We keep getting asked by our dealers for a compact motorised linear axis for handling machines: a beam with a powered carriage, 460 mm of working stroke, 16 kg on the carriage when it lies level, 1 m/s, and up to full speed in 0.15 s. Reckon on 500 a year. It's a mid-priced product, so cost matters, but it has to feel solid. Some customers will stand it upright with 9 kg. It mustn't drop when the power goes. Others will bolt the carriage still and let the beam plunge up and down with the tool on its end, so please keep everything that moves with the beam under 5 kg.

It has to fit in 750 long, 350 wide and 165 high, and weigh less than 12 kg so one person can mount it. The dealers stock one servo and we stay with it: frame 60, 138 long, 400 W, 200 V, 1.3 N·m at 3,000 rpm (3.8 peak), with a brake. It has a 50 mm pilot, holes on a 70 mm circle and a shaft of 14 by 30. The beam goes down on M5 slot nuts. Tools bolt to four M6 on 45 by 56 on top of the carriage, or four M6 on 49 by 29 on the beam's ends.

It lives indoors in dry machines, IP20. The machine needs a signal when the carriage overruns at either end. If the control loses it at 1 m/s with the full load, the axis itself must stop it without metal hitting metal. People will lean on the motor, so allow 300 N on its far end. And a dealer should be able to change wearing parts with hand tools, with the beam still bolted down.

# The design

**What the brief asks of the drive**

The carriage with its motor comes to about 5 kg, so 21 kg moves when level. The turning parts add the equivalent of about 4 kg. Full speed in 0.15 s is 6.7 m/s², so the level case needs 25 × 6.7 = 168 N. Upright with 9 kg, weight takes 14 × 9.81 = 137 N and acceleration 18 × 6.7 = 121 N, together 258 N. That case sizes the drive.

**Decisions**

1. **The motor rides on the carriage.** When the beam plunges, whatever is fixed to it is dead weight.
   - A belt driven from the beam's end would add the 1.87 kg motor to a beam of about 4 kg and break the 5 kg limit.
   - A screw with its motor in line has the same fault. Guide blocks 124 long, the stroke and the motor make 722 mm, which leaves 28 mm for end bearings and coupling.
   - So an open belt is clamped at both beam ends, and the carriage hauls itself along it.

2. **Two idlers lift the belt over one pulley.** The 50 mm idlers sit 65 apart and press on the belt's back. The belt wraps 216° of the pulley, which puts 12 of its 20 teeth in mesh. It is a 5M belt, 20 wide, polyurethane with steel cords. A round roof in the drive box lies 0.9 mm over the belt's back, so a tooth cannot jump.

3. **One turn feeds 100 mm, through 5:1.** At 1 m/s the pulley turns at 600 rpm and the motor at its rated 3,000.
   - Direct drive would give 1.3 / 0.0159 = 82 N, less than the upright weight alone.
   - With a 5:1 planetary stage at 90% efficiency the thrust is 1.3 × 5 × 0.9 / 0.0159 = 368 N.
   - The belt's teeth set the peak at 880 N, so the servo drive must limit the motor to 3.1 N·m.

4. **The motor lies across the beam.** Standing on the box, motor and gearbox would add about 200 mm and break the height limit. Lying across, box, adapter, gearbox and motor stay in line within 318 mm. A jaw coupling joins pulley shaft and gearbox, because each has its own pair of bearings.

5. **The rail goes inside the beam.** With the same beam, a rail on top would lift the carriage by 22 mm, to 170 mm overall. Inside, one size 15 rail carries two low blocks, and the belt nearly fills the slot above them. Leaning on the motor gives 300 × 285 mm = 86 N·m of roll. Over the 15 mm rail and two blocks that is 2.9 kN a side, about half of what each side of an 11.4 kN block carries.

6. **The carriage reaches out through a 23 mm slot.** A steel saddle ties the blocks together. On it stands a plate of 7075-T6, whose neck is 22 wide. The idlers dip into two wells in this plate, which keeps the head low. Cheeks 11 mm high and a pad underneath tie the plate's sides to its pillar between the wells.

7. **The belt is tensioned at one end only.** Pretension is 900 N. At the end of the stroke the short run takes about 83% of the thrust, so it varies between 900 − 730 = 170 N and 1,630 N and never goes slack. Each belt end lies in twelve grooves: four round a nose and eight clamped straight. The far clamp can move one tooth pitch, 5 mm, to take up whatever the whole teeth leave over.

8. **The last stop is mechanical.** The stroke ends 230 mm off the middle. The flag darkens a slotted sensor at 233, and the saddle meets the buffers at 235. That is too late to brake, so the buffers are sized for the whole blow: ½ × 21 × 1² = 10.5 J, or about 12.5 J with the turning parts. The two at each end are rated for 16 J in 8 mm. Even at 8 mm the runner blocks stay 2.3 mm clear of the clamp.

**Making 500 a year**

- Beam, 6063-T6: extruded, because the grooves and the hollow run its full length. Only the rail seat, ends and threads are machined.
- Belt jaws, 6061-T6: sawn from a toothed extrusion, then milled.
- Drive box, end plates, clamp bases and adapter, 6061-T6, and carriage plate, 7075-T6: milled from block. The box's bearing seats and axle holes are cut in line from one side.
- Nut strip, C45: sawn from flat bar, drilled and tapped.
- Saddle, C45: milled. Its shoulder lines up both blocks in one cut.
- Pulley, 6061-T6: toothed bar, turned and broached, with laser-cut flanges swaged on.
- Idlers, shaft, axles, spacers and holding sleeve: turned. Shaft and axle seats are ground.
- Flag and cover: laser-cut sheet. The flag is joggled in one stroke.
- Bought: rail, blocks, belt, buffers, coupling, gearbox with motor flange, motor, sensors, bearings and screws.

**Cables**

The machine's trailing cables plug into three sockets under the motor, and its sensor leads into two keyed plugs. The module has no harness of its own.

**Assembly**

1. Slide the nut strip and sensor nuts into the beam, then screw down the rail.
2. Screw the blocks to the saddle against its shoulder, run them onto the rail, and fit the carriage plate from above.
3. Lay the belt round the pulley, lift both into the box and press in the shaft. Add bearings, circlips, idlers and cover.
4. Add adapter, coupling, gearbox and motor flange. Pass the belt ends under the plate and screw the head down.
5. Clamp the belt, fit the end plates, tension it and lock the far clamp.
6. Fit the motor and clamp its shaft through the plug hole. Add flag, sensors and the holding screw with its sleeve, then grease the blocks through the one nipple.

**Service**

For a new belt, the end plates and clamps come off while the beam stays bolted down. The belt is led round the pulley under the roof, in sight through a window behind the cover. On an upright beam this would let the carriage fall, or, where the carriage is bolted still, the beam with its tool. So for this job, and whenever people work there without power, an M6 holding screw locks the carriage to the beam at mid-stroke. It waits in the beam's side on a 7 mm sleeve; without the sleeve, its tip reaches 5.5 mm into a notch in the saddle. It must bear 437 N, and 880 N more in case the drive is switched on against it, together 1,317 N. That bends it to about 530 MPa, half of what class 12.9 bears. The carriage is run there before the power goes off. Only once it is locked is the brake alone given its 24 V, so that the pulley turns and the belt can be drawn through. The sleeve goes back before the axis runs again. A plunging beam hangs from the drive box, so before that box is changed the axis must come off the machine.

**Check against the brief**

| Target | Verdict |
|---|---|
| 460 mm stroke | Met; 470 between buffers |
| 16 kg, 1 m/s, 0.15 s | Met by calculation; 168 N of 368 N |
| 9 kg upright, same ramp | Met by calculation; 258 N of 368 N |
| No drop without power | Met for the load alone; brake 1.3 × 5 / 0.01592 = 408 N against 137 N. Leaning on the motor makes it 137 + 300 = 437 N, which may slip unless the carriage is locked. For a power cut, which comes before anyone can lock it, an upright axis still needs a second brake, on the rail |
| Moving beam under 5 kg | About 4 kg; 80 mm more of beam, rail and nut strip, at 5.5 g per mm, would add 0.44 kg. To be weighed |
| 750 × 350 × 165 mm | Met as drawn, before the buffers grow and the second brake goes in; 670 × 318 × 148 |
| Under 12 kg | Carriage 5 kg and beam 4 kg make about 9 kg; 10.25 kg allowed, to be weighed |
| Motor, slot nuts, tool patterns | Met as drawn; pilot 50, holes on 70, shaft 14 × 30; M5 grooves; M6 on 45 × 56 and 49 × 29 |
| Overrun signal | Met at both ends; dark from 233 to 243 mm, stroke ends at 230 |
| Stop at 1 m/s, full load | Missed if the motor still pushes at peak: 12.5 J and 880 N × 8 mm = 7 J make 19.5 J, against 16 J. Met by calculation with its torque off. The buffers need more travel, worked out with that push; beam, rail and flag grow with them. Whether the 80 mm left is enough must still be worked out |
| 300 N on the motor | Not shown; the rail screws must be worked out first, then the whole tested |
| IP20 | To be tested with the probe |
| Wearing parts with hand tools | Belt: possible by layout, to be tried. Pulley: missed, its shaft is a press fit; so the drive box is sold as a spare with pulley and bearings fitted, which costs more than a pulley. The dealers have yet to say whether that will do. Blocks, idlers, spider and buffers: they unscrew or pull out, also to be tried |
| Mid-range cost | Not costed; quotes are needed before release |
| Solid feel | Not shown; sag and play at the motor's end are to be worked out |

**Weak spots still open**

- Leaning on the motor pulls the rail screws with about 300 × 277.5 / 7.5 = 11 kN. If three screws share it, each takes 3.7 kN; with a block right over each of two, 5.6 kN. Screw class, preload and the strip's threads must be worked out for that before release.
- A full-speed crash may bring the carriage plate to about 470 MPa, just under yield. This is an estimate; the plate must be inspected after one. If it cracks, an upright load can fall, so the longer buffers must also push less hard.
- The buffers don't cover a runaway well above the rated speed. At 1.7 m/s the energy is about 36 J, so the drive must limit the speed.
- The coupling's spider is rated at 12.5 N·m and sees 14 at peak thrust. Its maker, and the gearbox's, must confirm that peak.
- When the beam plunges, the two light sensor leads move with it.
- The carriage locks only at mid-stroke. If it has stopped elsewhere, the load must be propped before people work there.
- If the holding screw is left in without its sleeve, the saddle can run into it, metal on metal. A switch must keep the drive off until the sleeve is back; the model has none yet.

**Longer buffers, second brake and sleeve switch still to come**

The model that follows doesn't have them, and they hold up its release.

design.py (build123d, millimetres) builds the pieces and their assembly, and ends with product, the parts list, where each made piece names the folder of its shop programs. Its other words: bodies: what moves as one, the first standing still; joins: how the copies of a body hold; joints: a tree, each at 0 in the pose drawn; stops: copies that meet at the end of a range; couples: gears, screws, belts and cables; cables: drawn only; order: each copy with the way it comes from, and how far; show: about six seconds of the product at work; stands: false if it is held, hung or bolted down; mounted: what a wall, door or bench holds; bends: pressed aside as the other moves; in_place: wound, tied or threaded where it sits; carries: the load of its use; yearly: how many are made in a year; spec: the ratings, loads, sizes and flows of such a product; drives: what moves each axis; tools: tool points with their payload; unit: two parts of one bought reducer or screw; tolerances: datums, sizes and fits that matter, by piece. Part 1 of 2:

FILE: design.py
"""Belt axis of size 60 with an omega drive on its carriage: x along the motor, y along the beam, z up."""
import math
from itertools import accumulate

from build123d import *


# Standard parts, by thread or type
PITCH = {3: 0.5, 4: 0.7, 5: 0.8, 6: 1}
CLEAR = {3: 3.4, 4: 4.5, 5: 5.5, 6: 6.6}
COUNTERBORE = {3: 6, 4: 8, 5: 9.5, 6: 11}
CAP_HEAD = {3: (5.5, 2.5), 4: (7, 3), 5: (8.5, 4), 6: (10, 5)}  # ISO 4762: head, key
SUNK_HEAD = {3: (6.72, 2), 4: (8.96, 2.5)}  # ISO 10642: head, key
BEARING = {6000: (10, 26, 8), 6001: (12, 28, 8), 6002: (15, 32, 9), 6802: (15, 24, 5), 6804: (20, 32, 7)}
CIRCLIP = {26: (27.2, 4.7, 2.8), 28: (29.4, 4.8, 2.9)}  # DIN 472: groove, lug, width
CIRCLIP_T, CIRCLIP_SLOT = 1.2, 1.3
KEYWAY = {4: (2.5, 1.8), 5: (3, 2.3)}  # DIN 6885: depth in the shaft, in the hub
DOWEL_D, DOWEL_L, DOWEL_HOLE = 4, 8, 4.5  # m6, captive in blind H7 holes
DOWEL_SLOT = (5, 4.05)  # takes the second dowel of a pair in the upper piece
HEAD_BELOW = 0.2  # a countersunk head under a face that something seats on
RUN_OUT = 2  # pitches of drilled hole under a thread
REAM_STOCK, REAM_ROOM = 0.2, 0.6
LEAD_IN = 0.5
SLIP = 0.02  # off a pilot or a shaft that is pushed in by hand
PRESS, TIGHT, DRIVEN = 0.02, 0.01, 0.03  # interference of a bearing in aluminium, of one on its shaft, and of a nipple

# Beam
BEAM_W, BEAM_L, BEAM_R = 60, 630, 2
TOP_SUNK_W, TOP_SUNK = 46, 0.5
SLOT_W, LIP_Z = 23, 55.5
SENSOR_Z, SENSOR_GROOVE = 43.5, (3.2, 1.5, 5.7, 5)  # mouth, lip, width, depth: for ISO 4032 M3 nuts
SIDE_GROOVE_Z, NUT_GROOVE = 15, (5.5, 2, 9, 6.5)  # for M5 slot nuts
FOOT_GROOVE_X = 13.5
ROOM_W, FLOOR_Z, SEAT_Z, SEAT_W = 36, 13, 10, 15.05  # room for the guide, and the rail's seat
BAY_W, BAY_Z = 41, (25, 28, 51.5)  # where the room widens for the saddle and the buffers
STRIP_GROOVE = (4.6, 2.2, 8.5, 7)
DIE_R, ROOM_R = 0.4, 1.5
CORNER_PITCH, CORNER_THREAD = 49, 13
HOLD_Z, HOLD_SLEEVE, HOLD_NOTCH = 36, 7, (7, 9)  # the screw that locks the carriage, its sleeve, and the saddle's notch: width, depth

# Guide
RAIL_L, RAIL_W, RAIL_H, RAIL_WAIST = 612, 15, 15, 11
RAIL_PITCH, RAIL_HOLES, RAIL_HEAD, RAIL_SINK = 60, 11, 7.5, 5.3
STRIP_W, STRIP_T = 8, 4
BLOCK_L, BLOCK_STEEL, BLOCK_W, BLOCK_H, BLOCK_GAP = 61.4, 39.4, 34, 24, 4.3
BLOCK_PITCH, BLOCK_THREAD, BLOCK_Y = 26, 5, 31.5
RAIL_SPOTS = [(0, (k - (RAIL_HOLES - 1) / 2) * RAIL_PITCH) for k in range(RAIL_HOLES)]

# Carriage
CARRIAGE_Y, STROKE = -43, 460  # the working stroke ends 3 before the flag darkens a sensor
PLATE_L, PLATE_T, PLATE_TOP = 126, 9, 71
NECK_W, NOSE_Z = 22, 57.5
SADDLE_ENDS, SADDLE_W, SADDLE_T = (-50.5, 53.5), 39, 9  # the far end is longer by what the tensioner takes up
SHOULDER_H, SHOULDER_PLAY, BLOCK_SCREW_Z = 4, (0.3, 0.02), 4  # the shoulder on the motor's side lines up the runner blocks
SHOULDERS_X = (-BLOCK_W / 2 - SHOULDER_PLAY[0], BLOCK_W / 2 + SHOULDER_PLAY[1])
BUMPER_Y, BUMPER_H = 32.5, 16.5  # the saddle's raised ends meet the buffers
SADDLE_Z = SEAT_Z + BLOCK_H
PILLAR_Z = SADDLE_Z + SADDLE_T
PILLAR_L, PILLAR_W, PILLAR_R = 64, 20, 3.05  # the neck's middle, which rises under the belt's loop
CHEEK_L, CHEEK_W, CHEEK_H, CHEEK_R, PAD_T = 48, 42, 11, 4, 1.5  # above and below the plate; they tie it to the pillar
PILLAR_SCREWS, PILLAR_SEAT, PILLAR_DOWELS = (11, 50), 4.5, [(0, -14), (0, 14)]
GREASE_Y, GREASE_Z, GREASE_D, GREASE_DROP_D, GREASE_GROOVE = 4, 66.5, 3.8, 2.5, (3.2, 1.5)
NIPPLE_D, NIPPLE_L, NIPPLE_HOLE, NIPPLE_HEAD = 4, 4, 5, (5.5, 1)  # DIN 3405 D, driven in
WELL_R, WELL_W, WELL_CORNER = 29.5, 25, 3.2  # room for each idler and the belt round it
RELIEF_W, RELIEF_L, RELIEF_SPOTS, RELIEF_Z = 8, 20, (24, 49), 56.5  # round off the roots of the cheeks

# Drive box
BOX_L, BOX_H, AXIS_Z = 122, 67, 118
BOX_SCREWS, BOX_SINK = (45, 89), 6
TOP_HOLES, TOP_THREAD = (45, 56), 12
END_HOLES, END_HOLES_Z, LOAD_THREAD = (45, 37), 104, 8
BOX_DOWELS = [(22.5, 54), (-22.5, -54)]
POCKET_W, POCKET_R, CHEEK_PLAY = 28, 5, 0.5
BOX_POCKETS = [(CHEEK_L + 2 * CHEEK_PLAY, CHEEK_W + 2 * CHEEK_PLAY, CHEEK_H + CHEEK_PLAY),  # length, width, depth: for the cheeks,
               (118, POCKET_W, 38), (38, POCKET_W, AXIS_Z - PLATE_TOP)]  # the idlers and the pulley
ROOF_D = 36  # leads the belt round the pulley, and lies too close for a tooth to jump
WINDOW_L, WINDOW_H, WINDOW_Z = 28, 12, 91  # behind the cover, to guide and inspect the belt
COVER_L, COVER_H, COVER_R, COVER_Z, COVER_T = 82, 61, 8, 104, 3.04
COVER_SPOTS = [(side * 34, z) for z in (16, -8) for side in (-1, 1)]
COVER_THREAD, FLAG_THREAD = 8, 5.5

# Belt: HTD 5M, polyurethane with steel cords
BELT_W, BELT_Z, BELT_PITCH = 20, 57, 5
BELT_BACK, BELT_LAND, TOOTH_H, TOOTH_R = 1.17, 0.57, 2.06, 1.5
GROOVE_W, GROOVE_DEEP, TIP_R = 3.2, 2.2, 0.45
PRETENSION, BELT_STIFFNESS = 900, 400000  # N; above the peak thrust, so that neither run goes slack
TAUT_PITCH = BELT_PITCH * (1 + PRETENSION / BELT_STIFFNESS)
CORDS, CORD_D = 12, 1.6

# Pulley and idlers
PULLEY_TEETH, PULLEY_L, PULLEY_BORE, PULLEY_KEY = 20, 24, 14, (5, 20)
PULLEY_PRESS, PULLEY_LEAD = 0.04, (-7, -6)  # interference on the shaft, and the cone that leads to it once the key has entered
PULLEY_R = PULLEY_TEETH * BELT_PITCH / (2 * math.pi)
FLANGE_D, FLANGE_T, FLANGE_SEAT, FLANGE_PLAY = 34.5, 1.21, 23, 0.1
RIM_BORE, RIM_D, RIM_H = 21, 24.4, 0.6  # the rim that is swaged over each flange
JOURNAL_X, COLLAR_D, SHAFT_END = 15, 17, 51
IDLER_D, IDLER_W, IDLER_Y = 50, 21, 32.5
IDLER_Z = BELT_Z + IDLER_D / 2
IDLER_HOLES, IDLER_HOLE_D, IDLER_HOLE_R = 12, 6, 19
IDLER_SEAT_BAND = [-0.008, 0.006]  # on the seat as drawn, so that the turning outer rings stay tight when warm
IDLER_STACK = CIRCLIP_T / 2 + BEARING[6000][2]  # from the middle to a bearing's outer face
AXLE_D, AXLE_HEAD, AXLE_END, AXLE_HOLE_END, AXLE_THREAD = 10, 13, 24, 24.5, 8
AXLE_TIP = (8, 3)  # diameter and length of the cone that finds the bearings
AXLE_START = 0.1 - BEAM_W / 2
SPACER_PLAY, IDLER_SHIFT = 0.1, 2.2  # an idler goes in so far aside, and is then pushed over its spacer

# End plates and belt clamps; y runs outward from the beam's end
END_T, END_SINK, LOAD_HOLES = 20, 5.5, (CORNER_PITCH, 29)
BASE_W, BASE_T, BASE_R, CLAMP_Z0, CLAMP_Z1 = 38, 10, 3.5, 2.5, 58
CHANNEL_W, CHANNEL_DEEP, CLAMP_PLAY, TENSION_TRAVEL = 20.5, 6.8, 0.15, BELT_PITCH
JAW_W, JAW_FACE, JAW_SQUEEZE, WING_Z = 35, -7.5, 0.2, 52
JAW_TAIL = (0.3, 14.5, 1)  # gap, height and radius: below this height the jaw keeps outside the beam
BOSS_FACE, BOSS_Z = -9.5, (35, 51)  # the buffers' seat, above the runner blocks
JAW_TEETH, NOSE_TEETH, JAW_FIRST = 8, 4, 2.8  # clamped, and in the nose, which is a quarter of a pulley
CLAMP_SPOTS, CLAMP_SINK = [(x, z) for z in (18.5, 31, 47.5) for x in (-14, 14)], 3.5
TENSION_X, TENSION_Z = 14.5, (54.5, 10.5)  # the upper pair of screws draws the far clamp, the lower pair keeps it upright
TENSION_SPOTS = [(x, z) for z in TENSION_Z for x in (-TENSION_X, TENSION_X)]
LOCK_Z, LOCK_L = 39, 6  # between the pairs, two set screws tightened to 1 N m lock it and back its buffers
LOCK_SPOTS = [(-TENSION_X, LOCK_Z), (TENSION_X, LOCK_Z)]
# A pair of buffers takes the 10.5 J of the loaded carriage at full speed within 7 mm, while the flag still darkens the sensor
BUFFER_D, BUFFER_H, BUFFER_STUD, BUFFER_THREAD, BUFFER_SPOTS = 15, 20, 6, 7.2, [(-10, 43), (10, 43)]
BEND_R = 4 * NOSE_TEETH * BELT_PITCH / (2 * math.pi)
BEND_Y, BEND_Z = CHANNEL_DEEP + JAW_SQUEEZE - BELT_BACK - BEND_R, BELT_Z - BELT_BACK - BEND_R
NOSE_R = BEND_R - BELT_LAND
JAW_LAND, JAW_TOP = BEND_Y + NOSE_R, BEND_Z + NOSE_R
JAW_MIDDLE = JAW_FIRST + (JAW_TEETH - NOSE_TEETH) // 2 * BELT_PITCH  # from the nose to the middle groove
BUFFER_Y = BEAM_L / 2 + BOSS_FACE - BUFFER_H

# The belt's pitch line from the fixed clamp on, as (length, turn); the far clamp takes up the rest of a tooth
LOOP_R = IDLER_D / 2 + BELT_BACK
WRAP = math.atan2(AXIS_Z - IDLER_Z, IDLER_Y) + math.asin((LOOP_R + PULLEY_R) / math.hypot(AXIS_Z - IDLER_Z, IDLER_Y))
RISE = math.sqrt((AXIS_Z - IDLER_Z) ** 2 + IDLER_Y ** 2 - (LOOP_R + PULLEY_R) ** 2)
SPAN, TAIL = BEAM_L / 2 + BEND_Y - IDLER_Y, BEND_Z - CLAMP_Z0
HALF_BELT = JAW_MIDDLE + BEND_R * math.pi / 2 + SPAN + (LOOP_R + PULLEY_R) * WRAP + RISE
TAKE_UP = -2 * HALF_BELT % TAUT_PITCH
PULLEY_TURN = 180 + math.degrees(((HALF_BELT + CARRIAGE_Y) % TAUT_PITCH - TAUT_PITCH / 2) / PULLEY_R)
OVER_JAW, UNDER_IDLER = (BEND_R * math.pi / 2, -math.pi / 2), (LOOP_R * WRAP, WRAP)
BELT_PATH = [(TAIL, 0), OVER_JAW, (SPAN + CARRIAGE_Y, 0), UNDER_IDLER, (RISE, 0), (2 * PULLEY_R * WRAP, -2 * WRAP),
             (RISE, 0), UNDER_IDLER, (SPAN - CARRIAGE_Y + TAKE_UP, 0), OVER_JAW, (TAIL, 0)]
STATIONS, LOOP_START, LOOP_END = [0, *accumulate(length for length, _ in BELT_PATH)], 3, 8
BELT_TEETH = [(TAIL - JAW_MIDDLE) % TAUT_PITCH + k * TAUT_PITCH for k in range(round(STATIONS[-1] / TAUT_PITCH))]
TRAVEL = [-BUFFER_Y - SADDLE_ENDS[0] - CARRIAGE_Y, BUFFER_Y + TAKE_UP - SADDLE_ENDS[1] - CARRIAGE_Y]  # from buffer to buffer

# Adapter and coupling; z runs from the box's side toward the motor
ADAPTER_L, FOOT_W, FOOT_T, FOOT_CORNER, FOOT_PITCH, FOOT_THREAD = 52, 40, 10, 2, 33, 11.5
WAIST_FLAT, HEAD_W, HEAD_T, HEAD_CORNER = 11, 60, 16, 2
SPIGOT_L, SPIGOT_BORE, BELL_BORE, BELL_FLOOR = 3, 22, 33.5, 3  # the hubs' screws swing 32.2
KEY_HOLE, CLAMP_HOLE = 7.5, 7
HUB_D, HUB_L, HUB_BORE, HUB_KEY, COUPLING_L, COUPLING_X = 30, 11, 12, (4, 14), 35, 39  # jaw coupling 14
SPIDER_T, CLAW_ANGLE, CLAW_R, HUB_SCREW, HUB_SCREW_M = 10, 50, 7.5, (10.5, 4), 4  # the clamp screws are tightened to 3.5 N m
HUB_KEY_AT = HUB_L - HUB_KEY[1] / 2  # from the hub's back to the key's middle
HUB_KEY_X, HUB_SCREW_X = COUPLING_X + HUB_KEY_AT, COUPLING_X + HUB_L / 2

# Planetary gearbox; z runs from its flange toward the motor
GEAR_X = BEAM_W / 2 + ADAPTER_L
GEAR_L, GEAR_D, GEAR_SEAM = 65, 50, 26
GEAR_FLANGE, GEAR_FLANGE_T, GEAR_CORNER, GEAR_PITCH, GEAR_BACK_T = 52, 6, 3, 44, 13
TIE_R, TIE_ANGLE, TIE_Z, TIE_POCKET = 22, 28, 34, (9, 6.5)
PLUG_D, PLUG_L, PLUG_X, PLUG_Z = 8, 5, -9.5, 56.5
GEAR_PILOT, PILOT_L, GEAR_SHAFT_L = 35, 3, 20
BACK_PILOT, BACK_PILOT_L, BACK_BORE = 38, 2, 34  # the motor flange is fitted to the gearbox
BACK_SCREW_R, BACK_SINK, BACK_THREAD = 21.5, 7, 7.5
MODULE, SUN_TEETH, PLANET_TEETH, PLANETS, TEETH_Z, TEETH_W = 0.5, 18, 27, 3, 17, 8
RING_TEETH = SUN_TEETH + 2 * PLANET_TEETH
RATIO, ORBIT_R = 1 + RING_TEETH / SUN_TEETH, MODULE * (SUN_TEETH + PLANET_TEETH) / 2
RING_D, CARRIER_D, PLANET_PIN, PLANET_BORE, SUN_SCREW_Y = 40, 30, 5, 8, 5.5
OUTPUT_BEARINGS_Z, INPUT_BEARING_Z, SEAL_W, SEAL_GRIP = (0, 7), 40, 2.5, 0.5

# Servo motor, frame 60; z runs from its flange to the rear
MOTOR_X = GEAR_X + GEAR_L
MOTOR_W, MOTOR_L, MOTOR_FLANGE_T, MOTOR_CORNER = 60, 138, 7, 3
MOTOR_PILOT, MOTOR_PCD, MOTOR_SHAFT = 50, 70, (14, 30)
MOTOR_FLANGE_R = 4
FLUTE, FLUTE_R, FLUTE_BEVEL = 20, 4.5, 2  # along each corner
NOTCH, NOTCH_R, NOTCH_SCREW = (23, 12.5), 3, (26.5, 16)  # beside the flutes, for the rear screws
TIE_NOTCH_Z, COVER_NOTCH_Z, ENCODER_Z = 105, 121, 118
POWER_SOCKET = ((-18, -2), (-36.5, -29), (71.5, 80.5))
BRAKE_SOCKET = ((-18, -6), (-38, -29), (80.5, 89))
ENCODER_PAD = ((-24.5, 4.5), (-32.5, -30), (115, MOTOR_L))
ENCODER_SOCKET = ((-19, -9), (-36.5, -29), (121, 137))
SOCKET_SLOPE = 3  # the mouths of the brake's and the encoder's sockets rise toward the motor's middle
VENT_D, VENT_SPOT = 1.5, (-25.5, -10.5)  # in the encoder cover's back
SOCKET_DEEP, SOCKET_PINS, LEAD_R = 6, 2.5, 8
STATOR_D, STATOR_BORE, STATOR_Z, COIL_L, BRAKE_Z = 52, 30, (22, 56), 7, 68
REAR_BORE, BRAKE_D, MAGNET_Z, BRAKE_DISC_Z = 48, 44, (80, 100), (104, 107.5)
FRONT_BEARING_Z, CODE_DISC_Z, BOARD_Z, BOARD_T, LEAD_X = 2, 123, 127, 1.6, -12

# Slot sensors and their flag
SENSOR_Y = 238  # set along the groove
SENSOR_W, SENSOR_T, SENSOR_UP, SENSOR_DOWN, SENSOR_SLOT = 13.4, 6.4, 15.5, 6.7, (5, 9)
EAR_L, EAR_H, EAR_T, EAR_PITCH = 26, 6.2, 3.5, 19
SENSOR_SLIT, SENSOR_MARK = (2, 7, 0.3), (1.2, 2, 0.3)  # the windows inside the prongs, and the marks of the light's path on their tips
SENSOR_PLUG = (13, 4, 11)
SENSOR_KEY, PIN_PITCH, CORE_ENTRY = (1.2, 0.8, 3), 2.54, (1.6, 4)
FLAG_L, FLAG_Z0, FLAG_Z1, FLAG_T, FLAG_R, FLAG_CORNER = 40, 69, 80, 1.52, 1.6, 1.5
FLAG_PITCH, FLAG_SCREW_Z = 26, 76
BLADE_W, BLADE_OUT, BLADE_Z0, BLADE_Z1 = 10, 8, 53, 67

SIDES = (-1, 1)
UP = (Align.CENTER, Align.CENTER, Align.MIN)
DOWN = (Align.CENTER, Align.CENTER, Align.MAX)


def four(across, along, middle=0):
    """The corners of a hole pattern."""
    return [(i * across / 2, middle + j * along / 2) for j in SIDES for i in SIDES]


CORNER_SPOTS = four(CORNER_PITCH, CORNER_PITCH, BEAM_W / 2)
BLOCK_SPOTS = [spot for side in SIDES for spot in four(BLOCK_PITCH, BLOCK_PITCH, side * BLOCK_Y)]
GREASE_SPOTS = [(0, side * GREASE_Y) for side in SIDES]
BACK_SPOTS = [(BACK_SCREW_R * i, BACK_SCREW_R * j) for i, j in ((1, 0), (0, 1), (-1, 0), (0, -1))]
MOTOR_SPOTS = four(MOTOR_PCD / math.sqrt(2), MOTOR_PCD / math.sqrt(2))


def facing(way, at):
    """The plane of a face that looks that way, at that coordinate; on upright faces its y is the height."""
    normal, across = {"+X": ((1, 0, 0), (0, 1, 0)), "-X": ((-1, 0, 0), (0, -1, 0)), "+Y": ((0, 1, 0), (-1, 0, 0)),
                      "-Y": ((0, -1, 0), (1, 0, 0)), "+Z": ((0, 0, 1), (1, 0, 0)), "-Z": ((0, 0, -1), (1, 0, 0))}[way]
    return Plane(tuple(abs(n) * at for n in normal), across, normal)


def on(way, at, spots):
    return [facing(way, at).location * Pos(*spot) for spot in spots]


def disc(d, z0, z1, mode=Mode.ADD):
    with Locations((0, 0, z0)):
        Cylinder(d / 2, z1 - z0, align=UP, mode=mode)


def brick(xs, ys, zs, mode=Mode.ADD):
    with Locations((xs[0], ys[0], zs[0])):
        Box(xs[1] - xs[0], ys[1] - ys[0], zs[1] - zs[0], align=Align.MIN, mode=mode)


def drilled(places, d, depth):
    with Locations(*places):
        Cylinder(d / 2, depth, align=DOWN, mode=Mode.SUBTRACT)


def sunk(places, d, depth=LEAD_IN):
    """A 90 degree countersink at the mouth of a hole."""
    with Locations(*places):
        Cone(d / 2, d / 2 + depth, depth, align=DOWN, mode=Mode.SUBTRACT)


def tapped(places, m, depth):
    drilled(places, m, depth)
    drilled(places, m - PITCH[m], depth + RUN_OUT * PITCH[m])


def reamed(places, d, depth):
    drilled(places, d, depth)
    drilled(places, d - REAM_STOCK, depth + REAM_ROOM)


def hole_and_slot(spots, z):
    """Takes two dowels in an underside at that height: a reamed hole, and a slot that points at it."""
    (x0, y0), (x1, y1) = spots
    reamed([Pos(x0, y0, z) * Rot(180, 0, 0)], DOWEL_D, DOWEL_HOLE)
    with BuildSketch(Plane.XY.offset(z)) as slot:
        with Locations((x1, y1)):
            SlotOverall(*DOWEL_SLOT, rotation=math.degrees(math.atan2(y1 - y0, x1 - x0)))
    extrude(slot.sketch, DOWEL_HOLE, mode=Mode.SUBTRACT)


def counterbored(places, m, sink, depth):
    drilled(places, CLEAR[m], depth)
    drilled(places, COUNTERBORE[m], sink)


def countersunk(places, m, depth, below=0):
    drilled(places, CLEAR[m], depth)
    sunk(places, CLEAR[m], (SUNK_HEAD[m][0] - CLEAR[m]) / 2 + below)


def rounded(corners):
    """A sketch through corners (x, y) or (x, y, radius)."""
    with BuildSketch() as flat:
        with BuildLine():
            Polyline([c[:2] for c in corners], close=True)
        make_face()
        for radius in sorted({c[2] for c in corners if len(c) > 2}):
            spots = [c[:2] for c in corners if c[2:] == (radius,)]
            fillet([v for v in flat.vertices() if any(math.dist((v.X, v.Y), s) < 1e-4 for s in spots)], radius)
    return flat.sketch


def octagon(width, corner):
    """The corners of a square with its corners cut off."""
    a, b = width / 2, width / 2 - corner
    return [(a, -b), (a, b), (b, a), (-b, a), (-a, b), (-a, -b), (-b, -a), (b, -a)]


def prism(corners, z0, z1, mode=Mode.ADD):
    extrude(Plane.XY.offset(z0) * rounded(corners), z1 - z0, dir=(0, 0, 1), mode=mode)


def rims(part, d, *heights):
    """The round edges of that diameter at those heights."""
    return [e for e in part.edges().filter_by(GeomType.CIRCLE)
            if abs(2 * e.radius - d) < 0.05 and any(abs(e.arc_center.Z - z) < 1e-4 for z in heights)]


def shaft_keyway(d, key, z):
    with BuildSketch(Plane.YZ.offset(d / 2)) as slot:
        with Locations((0, z)):
            SlotOverall(key[1], key[0], rotation=90)
    extrude(slot.sketch, -KEYWAY[key[0]][0], mode=Mode.SUBTRACT)


def hub_keyway(d, key, zs):
    brick((0, d / 2 + KEYWAY[key[0]][1]), (-key[0] / 2, key[0] / 2), zs, Mode.SUBTRACT)


# ---------------------------------------------------------------- beam, ends and belt

def tee(groove):
    """The corners of a T-groove, as (across, deep)."""
    mouth, lip, width, depth = groove
    half = [(mouth / 2, 0), (mouth / 2, lip), (width / 2, lip), (width / 2, depth)]
    return [(-a, d) for a, d in half] + half[::-1]


def beam_outline(stock=0):
    """The extruded section, with that stock on the rail's seat."""
    side, top, seat = BEAM_W / 2, BEAM_W - TOP_SUNK, SEAT_W / 2 - stock
    half = [*[(FOOT_GROOVE_X + a, d, DIE_R) for a, d in tee(NUT_GROOVE)], (side, 0, BEAM_R),
            *[(side - d, SIDE_GROOVE_Z + a, DIE_R) for a, d in tee(NUT_GROOVE)],
            *[(side - d, SENSOR_Z + a, DIE_R) for a, d in tee(SENSOR_GROOVE)],
            (side, BEAM_W, BEAM_R), (TOP_SUNK_W / 2, BEAM_W), (TOP_SUNK_W / 2 - TOP_SUNK, top),
            (SLOT_W / 2, top, DIE_R), (SLOT_W / 2, LIP_Z, DIE_R), (ROOM_W / 2, LIP_Z, ROOM_R),
            (BAY_W / 2, BAY_Z[2], ROOM_R), (BAY_W / 2, BAY_Z[1], ROOM_R), (ROOM_W / 2, BAY_Z[0], ROOM_R),
            (ROOM_W / 2, FLOOR_Z, ROOM_R), (seat, FLOOR_Z), (seat, SEAT_Z + stock), (STRIP_GROOVE[0] / 2, SEAT_Z + stock),
            *[(-a, SEAT_Z - d, DIE_R) for a, d in tee(STRIP_GROOVE)[1:4]]]
    return half + [(-c[0], *c[1:]) for c in half[::-1]]


def beam_section(stock=0):
    with BuildSketch() as section:
        add(rounded(beam_outline(stock)))
        with Locations(*CORNER_SPOTS):
            Circle((5 - PITCH[5]) / 2, mode=Mode.SUBTRACT)
    return section.sketch


def make_beam():
    with BuildPart() as beam:
        extrude(Plane.XZ * beam_section(), BEAM_L / 2, both=True)
        drilled(on("-Y", -BEAM_L / 2, CORNER_SPOTS) + on("+Y", BEAM_L / 2, CORNER_SPOTS), 5, CORNER_THREAD)
        drilled(on("+X", BEAM_W / 2, [(0, HOLD_Z)]), 6, BEAM_W / 2)  # through the wall, for the holding screw
    return beam.part


def make_nut_strip():
    with BuildPart() as strip:
        Box(STRIP_W, RAIL_L, STRIP_T, align=DOWN)
        drilled(on("+Z", 0, RAIL_SPOTS), 4, STRIP_T)
    return strip.part


def make_holding_sleeve():
    """Keeps the holding screw's tip inside the beam's wall while the axis runs."""
    return make_ring(CLEAR[6], CAP_HEAD[6][0], HOLD_SLEEVE)


def end_plate(pocket):
    with BuildPart() as plate:
        with BuildSketch(Plane.XZ):
            RectangleRounded(BEAM_W, BEAM_W, BEAM_R, align=(Align.CENTER, Align.MIN))
        extrude(amount=-END_T)
        with BuildSketch(Plane.XZ):
            with Locations((0, (CLAMP_Z0 + CLAMP_Z1) / 2)):
                RectangleRounded(BASE_W + 2 * CLAMP_PLAY, CLAMP_Z1 - CLAMP_Z0 + 2 * CLAMP_PLAY, BASE_R)
        extrude(amount=-pocket, mode=Mode.SUBTRACT)
        counterbored(on("+Y", END_T, CORNER_SPOTS), 5, END_SINK, END_T)
        load_holes = on("+Y", END_T, four(*LOAD_HOLES, BEAM_W / 2))
        tapped(load_holes, 6, LOAD_THREAD)
        sunk(load_holes, 6)
    return plate.part


def make_fixed_end_plate():
    return end_plate(BASE_T + CLAMP_PLAY)


def make_tension_end_plate():
    with BuildPart() as plate:
        add(end_plate(BASE_T + TENSION_TRAVEL))
        countersunk(on("+Y", END_T, TENSION_SPOTS), 4, END_T, HEAD_BELOW)
        drilled(on("+Y", END_T, LOCK_SPOTS), 5, END_T)
    return plate.part


def make_clamp_base():
    with BuildPart() as base:
        with BuildSketch(Plane.XZ):
            with Locations((0, (CLAMP_Z0 + CLAMP_Z1) / 2)):
                RectangleRounded(BASE_W, CLAMP_Z1 - CLAMP_Z0, BASE_R)
        extrude(amount=-BASE_T)
        brick((-CHANNEL_W / 2, CHANNEL_W / 2), (0, CHANNEL_DEEP), (CLAMP_Z0, CLAMP_Z1), Mode.SUBTRACT)
        counterbored(on("+Y", BASE_T, CLAMP_SPOTS), 3, CLAMP_SINK, BASE_T)
        drilled(on("+Y", BASE_T, TENSION_SPOTS), 4, BASE_T)
    return base.part


def jaw_section():
    """Extruded; x is the jaw's y, and y its height."""
    tail, heel, radius = JAW_TAIL
    with BuildSketch() as section:
        add(rounded([(JAW_FACE, heel, DIE_R), (tail, heel, radius), (tail, CLAMP_Z0, DIE_R), (JAW_LAND, CLAMP_Z0, DIE_R),
                     (JAW_LAND, JAW_TOP, NOSE_R), (JAW_FACE, JAW_TOP, DIE_R), (JAW_FACE, BOSS_Z[1], DIE_R),
                     (BOSS_FACE, BOSS_Z[1], DIE_R), (BOSS_FACE, BOSS_Z[0], DIE_R), (JAW_FACE, BOSS_Z[0], DIE_R)]))
        grooves = [Pos(JAW_LAND, BEND_Z - JAW_FIRST - k * BELT_PITCH) for k in range(JAW_TEETH)]
        grooves += [Pos(BEND_Y, BEND_Z) * Rot(0, 0, math.degrees((k * BELT_PITCH - JAW_FIRST) / BEND_R)) * Pos(NOSE_R, 0)
                    for k in range(1, NOSE_TEETH + 1)]
        with Locations(*grooves):
            SlotOverall(2 * GROOVE_DEEP, GROOVE_W, mode=Mode.SUBTRACT)
        fillet([v for v in section.vertices() if any((Vector(v) - g.position).length < GROOVE_W / 2 + 0.05 for g in grooves)], DIE_R)
    return section.sketch


def make_clamp_jaw():
    """The belt turns down over its toothed nose and is clamped along its back; its wings seat on the base."""
    with BuildPart() as jaw:
        extrude(Plane.YZ * jaw_section(), JAW_W / 2, both=True)
        for xs in ((-JAW_W / 2, -BELT_W / 2), (BELT_W / 2, JAW_W / 2)):
            brick(xs, (0, JAW_LAND), (CLAMP_Z0, CLAMP_Z1), Mode.SUBTRACT)
        for side in SIDES:  # the wings slope away under the beam's lips
            slope = rounded([(side * BELT_W / 2, JAW_TOP), (side * JAW_W / 2, WING_Z), (side * JAW_W / 2, JAW_TOP)])
            extrude(Plane.XZ * slope, -JAW_FACE, both=True, mode=Mode.SUBTRACT)
        drilled(on("-Y", BOSS_FACE, CLAMP_SPOTS), 3, -BOSS_FACE)
        tapped(on("-Y", BOSS_FACE, BUFFER_SPOTS), 4, BUFFER_THREAD)
    return jaw.part


def belt_point(s, out):
    """(y, z) at s along the pitch line, and so far out toward the belt's back."""
    y, z, heading = -BEAM_L / 2 - BEND_Y - BEND_R, CLAMP_Z0, math.pi / 2
    for length, turn in BELT_PATH:
        run = max(min(s, length), 0)
        swing = turn * run / length
        chord = 2 * length / turn * math.sin(swing / 2) if turn else run
        y, z = y + chord * math.cos(heading + swing / 2), z + chord * math.sin(heading + swing / 2)
        heading, s = heading + swing, s - length
    return y - out * math.sin(heading), z + out * math.cos(heading)


def belt_length(first, last):
    """The belt between two of its stations."""
    with BuildPart() as belt:
        with BuildSketch(Plane.YZ):
            with BuildLine():
                for s, (length, turn) in zip(STATIONS[first:last], BELT_PATH[first:last]):
                    for out in (BELT_BACK, -BELT_LAND):
                        start, middle, end = (belt_point(s + share * length, out) for share in (0, 0.5, 1))
                        ThreePointArc(start, middle, end) if turn else Line(start, end)
                for s in (STATIONS[first], STATIONS[last]):
                    Line(belt_point(s, BELT_BACK), belt_point(s, -BELT_LAND))
            make_face()
            teeth = [s for s in BELT_TEETH if STATIONS[first] + TOOTH_R < s < STATIONS[last] - TOOTH_R]
            with Locations(*[belt_point(s, TOOTH_R - TOOTH_H - BELT_LAND) for s in teeth]):
                Circle(TOOTH_R)
        extrude(amount=BELT_W / 2, both=True)
    return belt.part


def make_belt_runs():
    """One belt is drawn as its resting part, the runs from the clamps to the idlers, and its travelling loop."""
    with BuildPart() as runs:
        add([belt_length(0, LOOP_START), belt_length(LOOP_END, len(BELT_PATH))])
    return runs.part


def make_belt_loop():
    return belt_length(LOOP_START, LOOP_END)


# ---------------------------------------------------------------- guide and carriage

def rail_section(play):
    w, n, h = RAIL_W / 2 + play, RAIL_WAIST / 2 + play, RAIL_H
    half = [(w, -play), (w, 0.45 * h), (n, 0.58 * h), (n, 0.68 * h), (w, 0.8 * h), (w, 0.95 * h + play), (w - 0.05 * h, h + play)]
    return Plane.XZ * rounded(half + [(-x, z) for x, z in half[::-1]])


def make_rail():
    with BuildPart() as rail:
        extrude(rail_section(0), RAIL_L / 2, both=True)
        chamfer(rail.faces().filter_by(Axis.Y).edges(), LEAD_IN)
        drilled(on("+Z", RAIL_H, RAIL_SPOTS), CLEAR[4], RAIL_H)
        drilled(on("+Z", RAIL_H, RAIL_SPOTS), RAIL_HEAD, RAIL_SINK)
    return rail.part


def make_runner_block():
    with BuildPart() as block:
        with Locations((0, 0, BLOCK_GAP)):
            Box(BLOCK_W, BLOCK_STEEL, BLOCK_H - BLOCK_GAP, align=UP)
        chamfer(block.edges().filter_by(Axis.Y).group_by(Axis.Z)[-1], LEAD_IN)
        with Locations((0, 0, BLOCK_GAP)):
            Box(BLOCK_W - 1, BLOCK_L - 3, BLOCK_H - BLOCK_GAP - 1.5, align=UP)  # end caps
            Box(BLOCK_W - 2, BLOCK_L, BLOCK_H - BLOCK_GAP - 2, align=UP)  # wipers
        with Locations(*[(0, side * (BLOCK_Y - GREASE_Y)) for side in SIDES]):  # grease ports
            disc(2 * GREASE_DROP_D, BLOCK_H - 2, BLOCK_H)
            disc(GREASE_DROP_D, RAIL_H, BLOCK_H, Mode.SUBTRACT)
        extrude(rail_section(0.04), BLOCK_L / 2, both=True, mode=Mode.SUBTRACT)
        drilled(on("+Z", BLOCK_H, four(BLOCK_PITCH, BLOCK_PITCH)), 4, BLOCK_THREAD)
    return block.part


def make_saddle():
    """The runner blocks' seat is z = 0."""
    with BuildPart() as saddle:
        brick((-SADDLE_W / 2, SADDLE_W / 2), SADDLE_ENDS, (-SHOULDER_H, BUMPER_H))
        brick((-SADDLE_W / 2, SADDLE_W / 2), (-BUMPER_Y, BUMPER_Y), (SADDLE_T, BUMPER_H), Mode.SUBTRACT)
        brick(SHOULDERS_X, SADDLE_ENDS, (-SHOULDER_H, 0), Mode.SUBTRACT)
        chamfer(saddle.edges().filter_by(Axis.Y).group_by(Axis.Z)[0].sort_by(Axis.X)[1:3], LEAD_IN)
        counterbored(on("+Z", BUMPER_H, BLOCK_SPOTS), 4, BUMPER_H - BLOCK_SCREW_Z, BUMPER_H)
        drilled(on("+Z", SADDLE_T, four(*PILLAR_SCREWS)), 5, SADDLE_T)
        reamed(on("+Z", SADDLE_T, PILLAR_DOWELS), DOWEL_D, DOWEL_HOLE)
        with BuildSketch(Plane.XY.offset(SADDLE_T)):  # shares the grease between the blocks
            SlotCenterToCenter(2 * GREASE_Y, GREASE_GROOVE[0], rotation=90)
        extrude(amount=-GREASE_GROOVE[1], mode=Mode.SUBTRACT)
        drilled(on("+Z", SADDLE_T, GREASE_SPOTS), GREASE_DROP_D, SADDLE_T)
        with BuildSketch(Plane.XY.offset(-SHOULDER_H)):  # takes the holding screw's tip, between the runner blocks
            with Locations((SADDLE_W / 2, 0)):
                SlotOverall(2 * HOLD_NOTCH[1], HOLD_NOTCH[0])
        extrude(amount=SHOULDER_H + HOLD_Z + HOLD_NOTCH[0] / 2 - SADDLE_Z, mode=Mode.SUBTRACT)
    return saddle.part


def make_well():
    with BuildPart() as well:
        Cylinder(WELL_R, WELL_W, rotation=(0, 90, 0))
        fillet(well.edges().filter_by(GeomType.CIRCLE), WELL_CORNER)
    return well.part


def make_carriage_plate():
    """Its top is z = 0. The neck runs in the beam's slot; the idlers dip into two round wells between its cheeks."""
    deep, pad, well = PLATE_TOP - PILLAR_Z, -PLATE_T - PAD_T, make_well()
    half = [(CHEEK_W / 2, 0), (CHEEK_W / 2, pad), (PILLAR_W / 2, pad, PILLAR_R), (PILLAR_W / 2, -deep)]
    with BuildPart() as plate:
        Box(BEAM_W, PLATE_L, PLATE_T, align=DOWN)
        for ys in ((-PLATE_L / 2, -IDLER_Y), (IDLER_Y, PLATE_L / 2)):
            brick((-NECK_W / 2, NECK_W / 2), ys, (NOSE_Z - PLATE_TOP, 0))
        extrude(Plane.XZ * rounded(half + [(-c[0], *c[1:]) for c in half[::-1]]), PILLAR_L / 2, both=True)
        with BuildSketch():
            RectangleRounded(CHEEK_W, CHEEK_L, CHEEK_R)
        extrude(amount=CHEEK_H)
        with Locations(*[(0, side * IDLER_Y, IDLER_Z - PLATE_TOP) for side in SIDES]):
            add(well, mode=Mode.SUBTRACT)
        with BuildSketch(Plane.XY.offset(RELIEF_Z - PLATE_TOP)):
            with Locations(*four(*RELIEF_SPOTS)):
                SlotCenterToCenter(RELIEF_L, RELIEF_W, rotation=90)
        extrude(amount=deep, mode=Mode.SUBTRACT)
        with BuildSketch(Plane.XY.offset(PILLAR_SEAT - deep)):  # the counterbores open to the sides
            with Locations(*[(2 * x, y) for x, y in four(*PILLAR_SCREWS)]):
                SlotCenterToCenter(PILLAR_SCREWS[0], COUNTERBORE[5])
        extrude(amount=RELIEF_Z - PILLAR_Z - PILLAR_SEAT, mode=Mode.SUBTRACT)
        drilled(on("-Z", -deep, four(*PILLAR_SCREWS)), CLEAR[5], PILLAR_SEAT)
        drilled(on("+Z", 0, four(*BOX_SCREWS)), 6, PLATE_T)
        reamed(on("+Z", 0, BOX_DOWELS), DOWEL_D, DOWEL_HOLE)
        hole_and_slot(PILLAR_DOWELS, -deep)
        drilled(on("-Z", -deep, [(0, 0)]), GREASE_DROP_D, GREASE_Z - PILLAR_Z - 1)
        nipple = on("-X", -BEAM_W / 2, [(0, GREASE_Z - PLATE_TOP)])
        drilled(nipple, GREASE_D, BEAM_W / 2)
        reamed(nipple, NIPPLE_D, NIPPLE_HOLE)
    return plate.part


def make_drive_box():
    """Its underside is z = 0."""
    side, axis = BEAM_W / 2, AXIS_Z - PLATE_TOP
    seat, bearing_w = BEARING[6001][1:]
    idlers = [(s * IDLER_Y, IDLER_Z - PLATE_TOP) for s in SIDES]
    with BuildPart() as box:
        Box(BEAM_W, BOX_L, BOX_H, align=UP)
        for length, width, depth in BOX_POCKETS:
            with BuildSketch():
                RectangleRounded(width, length, POCKET_R)
            extrude(amount=depth, mode=Mode.SUBTRACT)
        chamfer(box.faces().sort_by(Axis.Z)[0].inner_wires()[0].edges(), LEAD_IN)
        drilled(on("+X", POCKET_W / 2, [(0, axis)]), ROOF_D, POCKET_W)
        with BuildSketch(facing("-X", -side)):
            with Locations((0, WINDOW_Z - PLATE_TOP)):
                RectangleRounded(WINDOW_L, WINDOW_H, POCKET_R)
        extrude(amount=-side, mode=Mode.SUBTRACT)
        drilled(on("+X", side, [(0, axis)]), seat, BEAM_W)  # H7 for two bearings 6001, in line
        sunk(on("+X", side, [(0, axis)]) + on("-X", -side, [(0, axis)]), seat)
        groove = JOURNAL_X + bearing_w + CIRCLIP_SLOT
        drilled(on("+X", groove, [(0, axis)]) + on("-X", -groove, [(0, axis)]), CIRCLIP[seat][0], CIRCLIP_SLOT)
        reamed(on("-X", -side, idlers), AXLE_HEAD, side + AXLE_HOLE_END)  # H7 for each axle's head and its spacer, in line
        sunk(on("-X", -side, idlers), AXLE_HEAD)
        counterbored(on("+Z", BOX_H, four(*BOX_SCREWS)), 6, BOX_SINK, BOX_H)
        tapped(on("+Z", BOX_H, four(*TOP_HOLES)), 6, TOP_THREAD)
        ends = four(*END_HOLES, END_HOLES_Z - PLATE_TOP)
        tapped(on("-Y", -BOX_L / 2, ends) + on("+Y", BOX_L / 2, ends), 6, LOAD_THREAD)
        tapped(on("+X", side, four(FOOT_PITCH, FOOT_PITCH, axis)), 4, FOOT_THREAD)
        tapped(on("+X", side, [(s * FLAG_PITCH / 2, FLAG_SCREW_Z - PLATE_TOP) for s in SIDES]), 3, FLAG_THREAD)
        tapped(on("-X", -side, [(y, z + COVER_Z - PLATE_TOP) for y, z in COVER_SPOTS]), 3, COVER_THREAD)
        hole_and_slot(BOX_DOWELS, 0)
    return box.part


def make_box_cover():
    with BuildPart() as cover:
        with BuildSketch():
            RectangleRounded(COVER_L, COVER_H, COVER_R)
        extrude(amount=COVER_T)
        countersunk(on("+Z", COVER_T, COVER_SPOTS), 3, COVER_T)
    return cover.part


def make_flag():
    """x = 0 is the box's side; heights are the module's."""
    inner, outer = FLAG_R, FLAG_R + FLAG_T
    with BuildPart() as flag:
        with BuildSketch(Plane.YZ):
            with Locations((0, (FLAG_Z0 + FLAG_Z1) / 2)):
                RectangleRounded(FLAG_L, FLAG_Z1 - FLAG_Z0, FLAG_CORNER)
        extrude(amount=FLAG_T)
        with BuildSketch(Plane.XZ):
            add(rounded([(0, FLAG_Z0), (0, BLADE_Z1 - FLAG_T, outer), (BLADE_OUT - FLAG_T, BLADE_Z1 - FLAG_T, inner),
                         (BLADE_OUT - FLAG_T, BLADE_Z0), (BLADE_OUT, BLADE_Z0), (BLADE_OUT, BLADE_Z1, outer),
                         (FLAG_T, BLADE_Z1, inner), (FLAG_T, FLAG_Z0)]))
        extrude(amount=BLADE_W / 2, both=True)
        drilled(on("+X", FLAG_T, [(side * FLAG_PITCH / 2, FLAG_SCREW_Z) for side in SIDES]), CLEAR[3], FLAG_T)
    return flag.part


# ---------------------------------------------------------------- pulley, idlers, coupling; their axis is z

def pulley_section():
    with BuildSketch() as teeth:
        Circle(PULLEY_R - BELT_LAND)
        with PolarLocations(PULLEY_R - BELT_LAND, PULLEY_TEETH, 180 / PULLEY_TEETH):
            SlotOverall(2 * GROOVE_DEEP, GROOVE_W, mode=Mode.SUBTRACT)
        fillet([v for v in teeth.vertices() if math.hypot(v.X, v.Y) > PULLEY_R - BELT_LAND - 0.01], TIP_R)
    return teeth.sketch


def make_pulley(rim_d=RIM_D, rim_h=RIM_H):
    end = PULLEY_L / 2
    with BuildPart() as pulley:
        extrude(pulley_section(), end - FLANGE_T, both=True)
        disc(FLANGE_SEAT, -end, end)
        for zs in ((-end - rim_h, -end), (end, end + rim_h)):
            disc(rim_d, *zs)
            disc(RIM_BORE, *zs, Mode.SUBTRACT)
        disc(PULLEY_BORE, -end, end, Mode.SUBTRACT)
        chamfer(rims(pulley, PULLEY_BORE, -end, end), LEAD_IN)
        hub_keyway(PULLEY_BORE, PULLEY_KEY, (-end, end))
    return pulley.part


def make_ring(bore, outside, width):
    with BuildPart() as ring:
        disc(outside, 0, width)
        disc(bore, 0, width, Mode.SUBTRACT)
    return ring.part


def make_pulley_flange():
    return make_ring(FLANGE_SEAT + FLANGE_PLAY, FLANGE_D, FLANGE_T)


def make_pulley_spacer():
    return make_ring(PULLEY_BORE + SPACER_PLAY, COLLAR_D, JOURNAL_X - PULLEY_L / 2)


def make_idler_spacer():
    """A bush that stays in the box's wall and takes the axle's end."""
    length = AXLE_HOLE_END - IDLER_STACK
    with BuildPart() as spacer:
        add(make_ring(AXLE_D, AXLE_HEAD - SLIP, length))  # H7 inside
        chamfer(rims(spacer, AXLE_HEAD, length) + rims(spacer, AXLE_D, 0), LEAD_IN)
    return spacer.part


def make_pulley_shaft():
    journal, _, width = BEARING[6001]
    with BuildPart() as shaft:
        disc(journal + TIGHT, -JOURNAL_X - width, JOURNAL_X + width)  # k5
        disc(PULLEY_BORE - SLIP, -JOURNAL_X, PULLEY_LEAD[0])
        with Locations((0, 0, PULLEY_LEAD[0])):
            Cone((PULLEY_BORE - SLIP) / 2, (PULLEY_BORE + PULLEY_PRESS) / 2, PULLEY_LEAD[1] - PULLEY_LEAD[0], align=UP)
        disc(PULLEY_BORE + PULLEY_PRESS, PULLEY_LEAD[1], PULLEY_L / 2)  # s6, in the pulley's H6
        disc(COLLAR_D, PULLEY_L / 2, JOURNAL_X)
        disc(HUB_BORE - SLIP, JOURNAL_X + width, SHAFT_END)
        chamfer(rims(shaft, journal, -JOURNAL_X - width, SHAFT_END), LEAD_IN)
        shaft_keyway(PULLEY_BORE, PULLEY_KEY, 0)
        shaft_keyway(HUB_BORE, HUB_KEY, HUB_KEY_X)
    return shaft.part


def make_idler():
    seat = BEARING[6000][1]
    with BuildPart() as idler:
        with BuildSketch():
            Circle(IDLER_D / 2)
            Circle((seat - PRESS) / 2, mode=Mode.SUBTRACT)  # the tight side of N7, for two bearings 6000
            with PolarLocations(IDLER_HOLE_R, IDLER_HOLES):
                Circle(IDLER_HOLE_D / 2, mode=Mode.SUBTRACT)
        extrude(amount=IDLER_W / 2, both=True)
        for d in (seat, IDLER_D):
            chamfer(rims(idler, d, -IDLER_W / 2, IDLER_W / 2), LEAD_IN)
        disc(CIRCLIP[seat][0], -CIRCLIP_SLOT / 2, CIRCLIP_SLOT / 2, Mode.SUBTRACT)
    return idler.part


def make_idler_axle():
    with BuildPart() as axle:
        disc(AXLE_HEAD - SLIP, AXLE_START, -IDLER_STACK)
        disc(AXLE_D - SLIP / 2, -IDLER_STACK, AXLE_END - AXLE_TIP[1])  # g6
        with Locations((0, 0, AXLE_END)):
            Cone((AXLE_D - SLIP / 2) / 2, AXLE_TIP[0] / 2, AXLE_TIP[1], align=DOWN)
        chamfer(rims(axle, AXLE_HEAD, AXLE_START, -IDLER_STACK), LEAD_IN)
        tapped(on("-Z", AXLE_START, [(0, 0)]), 4, AXLE_THREAD)  # to draw it out
    return axle.part


def make_adapter():
    head, spigot = ADAPTER_L - HEAD_T, BEARING[6001][1] - SLIP
    with BuildPart() as adapter:
        prism(octagon(FOOT_W, FOOT_CORNER), 0, FOOT_T)
        prism(octagon(FOOT_W, (FOOT_W - WAIST_FLAT) / 2), FOOT_T, head)
        prism(octagon(HEAD_W, HEAD_CORNER), head, ADAPTER_L)
        disc(spigot, -SPIGOT_L, 0)
        disc(SPIGOT_BORE, -SPIGOT_L, BELL_FLOOR, Mode.SUBTRACT)
        disc(BELL_BORE, BELL_FLOOR, ADAPTER_L, Mode.SUBTRACT)
        disc(GEAR_PILOT, ADAPTER_L - PILOT_L - LEAD_IN, ADAPTER_L, Mode.SUBTRACT)  # H7 for the gearbox's pilot
        chamfer(rims(adapter, spigot, -SPIGOT_L) + rims(adapter, GEAR_PILOT, ADAPTER_L), LEAD_IN)
        drilled(on("+Z", FOOT_T, four(FOOT_PITCH, FOOT_PITCH)), CLEAR[4], FOOT_T)
        drilled(on("+Z", ADAPTER_L, four(FOOT_PITCH, FOOT_PITCH)), KEY_HOLE, HEAD_T)  # the foot's screws and their driver pass here
        tapped(on("+Z", ADAPTER_L, four(GEAR_PITCH, GEAR_PITCH)), 4, FOOT_THREAD)
        drilled(on("-Y", -FOOT_W / 2, [(HUB_SCREW[0], HUB_SCREW_X - BEAM_W / 2)]), CLAMP_HOLE, FOOT_W / 2)  # to the hub's clamp screw
    return adapter.part


def claws(count):
    """The jaw coupling's claws, seen along its axis."""
    spread = HUB_D * math.tan(math.radians(CLAW_ANGLE / 2))
    with BuildSketch() as flat:
        with PolarLocations(0, count, start_angle=90):
            Polygon((0, 0), (HUB_D, -spread), (HUB_D, spread), align=None)
        Circle(HUB_D / 2, mode=Mode.INTERSECT)
        Circle(CLAW_R, mode=Mode.SUBTRACT)
    return flat.sketch


def slit_collar(x, y, z, m, zs):
    """A slit toward -x, and the hole of the screw that draws it shut."""
    brick((-HUB_D, 0), (-0.5, 0.5), zs, Mode.SUBTRACT)
    counterbored(on("+Y", HUB_D / 2, [(-x, z)]), m, HUB_D / 2 - y, HUB_D / 2)
    drilled(on("+Y", 0, [(-x, z)]), m, HUB_D / 2)


def make_coupling_hub():
    with BuildPart() as hub:
        add(make_ring(HUB_BORE, HUB_D, HUB_L))
        extrude(Plane.XY.offset(HUB_L) * claws(2), (COUPLING_L + SPIDER_T) / 2 - HUB_L)
        hub_keyway(HUB_BORE, HUB_KEY, (0, HUB_L))
        slit_collar(-HUB_SCREW[0], HUB_SCREW[1], HUB_L / 2, HUB_SCREW_M, (0, HUB_L))
    return hub.part


def make_coupling_spider():
    with BuildPart() as spider:
        add(make_ring(CLAW_R, HUB_D - 1, SPIDER_T))
        extrude(claws(4), SPIDER_T, mode=Mode.SUBTRACT)
    return spider.part


# ---------------------------------------------------------------- bought gearbox

def gear_section(teeth, tip=1, root=1.25, backlash=0.05):
    """Involute teeth of 20 degrees, one of them on +x; tip and root in modules."""
    pitch_r, pressure = MODULE * teeth / 2, math.radians(20)
    base_r, tip_r, root_r = pitch_r * math.cos(pressure), pitch_r + tip * MODULE, pitch_r - root * MODULE

    def flank(k, side, r):
        roll = math.acos(min(base_r / r, 1))
        half = (math.pi * MODULE / 2 - backlash) / (2 * pitch_r) + math.tan(pressure) - pressure - math.tan(roll) + roll
        angle = 2 * math.pi * k / teeth + side * half
        return r * math.cos(angle), r * math.sin(angle)

    with BuildSketch() as flat:
        with BuildLine():
            for k in range(teeth):
                add([*(Edge.make_three_point_arc(*(flank(k, side, r) for r in (root_r, pitch_r, tip_r))) for side in SIDES),
                     Edge.make_line(flank(k, -1, tip_r), flank(k, 1, tip_r)),
                     Edge.make_line(flank(k, 1, root_r), flank(k + 1, -1, root_r))])
        make_face()
    return flat.sketch


def make_gearbox_housing():
    with BuildPart() as housing:
        prism(octagon(GEAR_FLANGE, GEAR_CORNER), 0, GEAR_FLANGE_T)
        chamfer(housing.edges().group_by(Axis.Z)[-1], LEAD_IN)
        disc(GEAR_D, GEAR_FLANGE_T, GEAR_SEAM)
        disc(GEAR_PILOT - SLIP, -PILOT_L, 0)
        chamfer(rims(housing, GEAR_D, GEAR_SEAM) + rims(housing, GEAR_PILOT, -PILOT_L), 0.3)
        disc(BEARING[6802][1], -PILOT_L, GEAR_SEAM, Mode.SUBTRACT)
        disc(CARRIER_D + 2, OUTPUT_BEARINGS_Z[1] + BEARING[6802][2], GEAR_SEAM, Mode.SUBTRACT)
        disc(RING_D, TEETH_Z - 1, GEAR_SEAM, Mode.SUBTRACT)
        with Locations((0, 0, BEARING[6802][2])):  # the shoulder between the bearings
            add(make_ring(BEARING[6802][1] - 2, BEARING[6802][1], OUTPUT_BEARINGS_Z[1] - BEARING[6802][2]))
        # The screws' heads lie on this flange, where a straight driver reaches them
        drilled(on("+Z", GEAR_FLANGE_T, four(GEAR_PITCH, GEAR_PITCH)), CLEAR[4], GEAR_FLANGE_T)
    return housing.part


def screw_heads(places, screw):
    """The heads of a bought unit's own screws."""
    with Locations(*places):
        add(screw)

def make_gearbox_input_housing():
    back = GEAR_L - GEAR_BACK_T
    ties = PolarLocations(TIE_R, 4, TIE_ANGLE).locations
    with BuildPart() as housing:
        disc(GEAR_D, GEAR_SEAM, back)
        chamfer(rims(housing, GEAR_D, GEAR_SEAM), 0.3)
        with Locations(*ties):
            length, width = TIE_POCKET
            brick((-width / 2, width), (-width / 2, width / 2), (TIE_Z, TIE_Z + length), Mode.SUBTRACT)
        screw_heads([tie * Pos(0, 0, TIE_Z) for tie in ties], make_cap_screw(3, 1))
        disc(BEARING[6804][1], GEAR_SEAM, back, Mode.SUBTRACT)
        disc(BACK_PILOT, back - BACK_PILOT_L - LEAD_IN, back, Mode.SUBTRACT)
        drilled(on("+Z", back, BACK_SPOTS), 3, BACK_THREAD)
    return housing.part


def make_gearbox_motor_flange():
    back = GEAR_L - GEAR_BACK_T
    with BuildPart() as flange:
        prism(octagon(MOTOR_W, MOTOR_CORNER), back, GEAR_L)
        disc(BACK_PILOT - SLIP, back - BACK_PILOT_L, back)
        chamfer(rims(flange, BACK_PILOT, back - BACK_PILOT_L), LEAD_IN)
        disc(BACK_BORE, back - BACK_PILOT_L, GEAR_L, Mode.SUBTRACT)
        disc(MOTOR_PILOT, GEAR_L - PILOT_L - LEAD_IN, GEAR_L, Mode.SUBTRACT)
        counterbored(on("+Z", GEAR_L, BACK_SPOTS), 3, BACK_SINK, GEAR_BACK_T)
        drilled(on("+Z", GEAR_L, MOTOR_SPOTS), 5, GEAR_BACK_T)
        drilled(on("+Y", MOTOR_W / 2, [(-PLUG_X, PLUG_Z)]), PLUG_D, MOTOR_W / 2)
    return flange.part


def make_ring_gear():
    with BuildPart() as ring:
        disc(RING_D, TEETH_Z - 1, GEAR_SEAM)
        extrude(gear_section(RING_TEETH, 1.25, 0.8, -0.05), GEAR_SEAM, dir=(0, 0, 1), mode=Mode.SUBTRACT)
    return ring.part


def make_planet():
    with BuildPart() as planet:
        extrude(gear_section(PLANET_TEETH), TEETH_W, dir=(0, 0, 1))
        disc(PLANET_BORE, 0, TEETH_W, Mode.SUBTRACT)
    return planet.part


def make_planet_carrier():
    front, back = TEETH_Z - 0.1, TEETH_Z + TEETH_W + 0.1
    shoulder = OUTPUT_BEARINGS_Z[1] + BEARING[6802][2]
    with BuildPart() as carrier:
        disc(HUB_BORE - SLIP, -GEAR_SHAFT_L, -PILOT_L)
        chamfer(rims(carrier, HUB_BORE, -GEAR_SHAFT_L), LEAD_IN)
        disc(BEARING[6802][0], -PILOT_L, shoulder)
        disc(COLLAR_D, shoulder, front)
        disc(CARRIER_D, shoulder + 1, front)
        with PolarLocations(ORBIT_R, PLANETS):
            disc(PLANET_PIN - 0.04, front, back)
        with Locations((0, 0, back)):
            add(make_ring(HUB_BORE, CARRIER_D, 3))
        shaft_keyway(HUB_BORE, HUB_KEY, COUPLING_X + COUPLING_L - HUB_KEY_AT - GEAR_X)
    return carrier.part


def make_sun_shaft():
    floor, end = GEAR_L - MOTOR_SHAFT[1] - 1, GEAR_L - PILOT_L - 1
    with BuildPart() as sun:
        extrude(Plane.XY.offset(TEETH_Z + 0.2) * gear_section(SUN_TEETH), floor - 3 - TEETH_Z, dir=(0, 0, 1))
        disc(BEARING[6804][0], floor - 3, end)
        disc(HUB_D, GEAR_L - GEAR_BACK_T, end)
        disc(MOTOR_SHAFT[0], floor, end, Mode.SUBTRACT)
        slit_collar(PLUG_X, SUN_SCREW_Y, PLUG_Z, 4, (INPUT_BEARING_Z + BEARING[6804][2] + 1, end))
    return sun.part


def make_output_seal():
    """A lip seal; the lip is drawn as it is free, a little inside the shaft."""
    shaft, seat = (d / 2 for d in BEARING[6802][:2])
    with BuildPart() as seal:
        with BuildSketch(Plane.XZ):
            add(rounded([(seat, 0), (seat, SEAL_W), (seat - 1, SEAL_W), (seat - 1, 1), (shaft + 1.5, 1), (shaft + 0.5, SEAL_W),
                         (shaft - SEAL_GRIP, SEAL_W - SEAL_GRIP), (shaft + 0.5, 0)]))
        revolve()
    return seal.part


def make_access_plug():
    with BuildPart() as plug:
        disc(PLUG_D, -PLUG_L, 0)
        chamfer(rims(plug, PLUG_D, 0, -PLUG_L), LEAD_IN)
        hexagon_socket(PLUG_D / 2, 0, PLUG_L / 2)
    return plug.part


# ---------------------------------------------------------------- bought servo motor

def flutes(corner, radius, z0, z1, turns=(0, 90, 180, 270)):
    """Cuts away what lies beyond that corner, at each of the motor's edges."""
    (x, y), far = corner, MOTOR_W
    for turn in turns:
        flute = Rot(0, 0, turn) * Pos(0, 0, z0) * rounded([(x, y, radius), (far, y), (far, far), (x, far)])
        extrude(flute, z1 - z0, dir=(0, 0, 1), mode=Mode.SUBTRACT)


def motor_shell(z0, z1):
    brick((-MOTOR_W / 2, MOTOR_W / 2), (-MOTOR_W / 2, MOTOR_W / 2), (z0, z1))
    flutes((FLUTE, FLUTE), FLUTE_R, z0, z1)
    for x, y in four(MOTOR_W, 2 * FLUTE):  # the flutes' edges are bevelled on both side faces
        prism([(x, y), (x - math.copysign(FLUTE_BEVEL, x), y), (x, y - math.copysign(FLUTE_BEVEL, y))], z0, z1, Mode.SUBTRACT)


def make_motor_socket(size, pins, slope=0):
    """A keyed socket that opens downward."""
    (x0, x1), (y0, _), (z0, z1) = size
    with BuildPart() as socket:
        brick(*size)
        brick((x0 + 1, x1 - 1), (y0, y0 + SOCKET_DEEP), (z0 + 1.5, z1 - 1.5), Mode.SUBTRACT)
        brick((x0, x0 + 2), (y0, y0 + SOCKET_DEEP), (z0, z0 + 3))
        if slope:
            prism([(x0, y0), (x1, y0), (x1, y0 + slope)], z0, z1, Mode.SUBTRACT)
        with Locations(*on("-Y", y0 + SOCKET_DEEP, [((x0 + x1) / 2, (z0 + z1) / 2)])):
            with GridLocations(SOCKET_PINS, SOCKET_PINS, *pins):
                Cylinder(0.5, 3, align=UP)
    return socket.part


def socket_seat(size):
    """A socket's recess, and the hole for its lead."""
    brick(*size, Mode.SUBTRACT)
    drilled(on("-Y", size[1][1], [(LEAD_X, sum(size[2]) / 2)]), 5, MOTOR_W / 4)
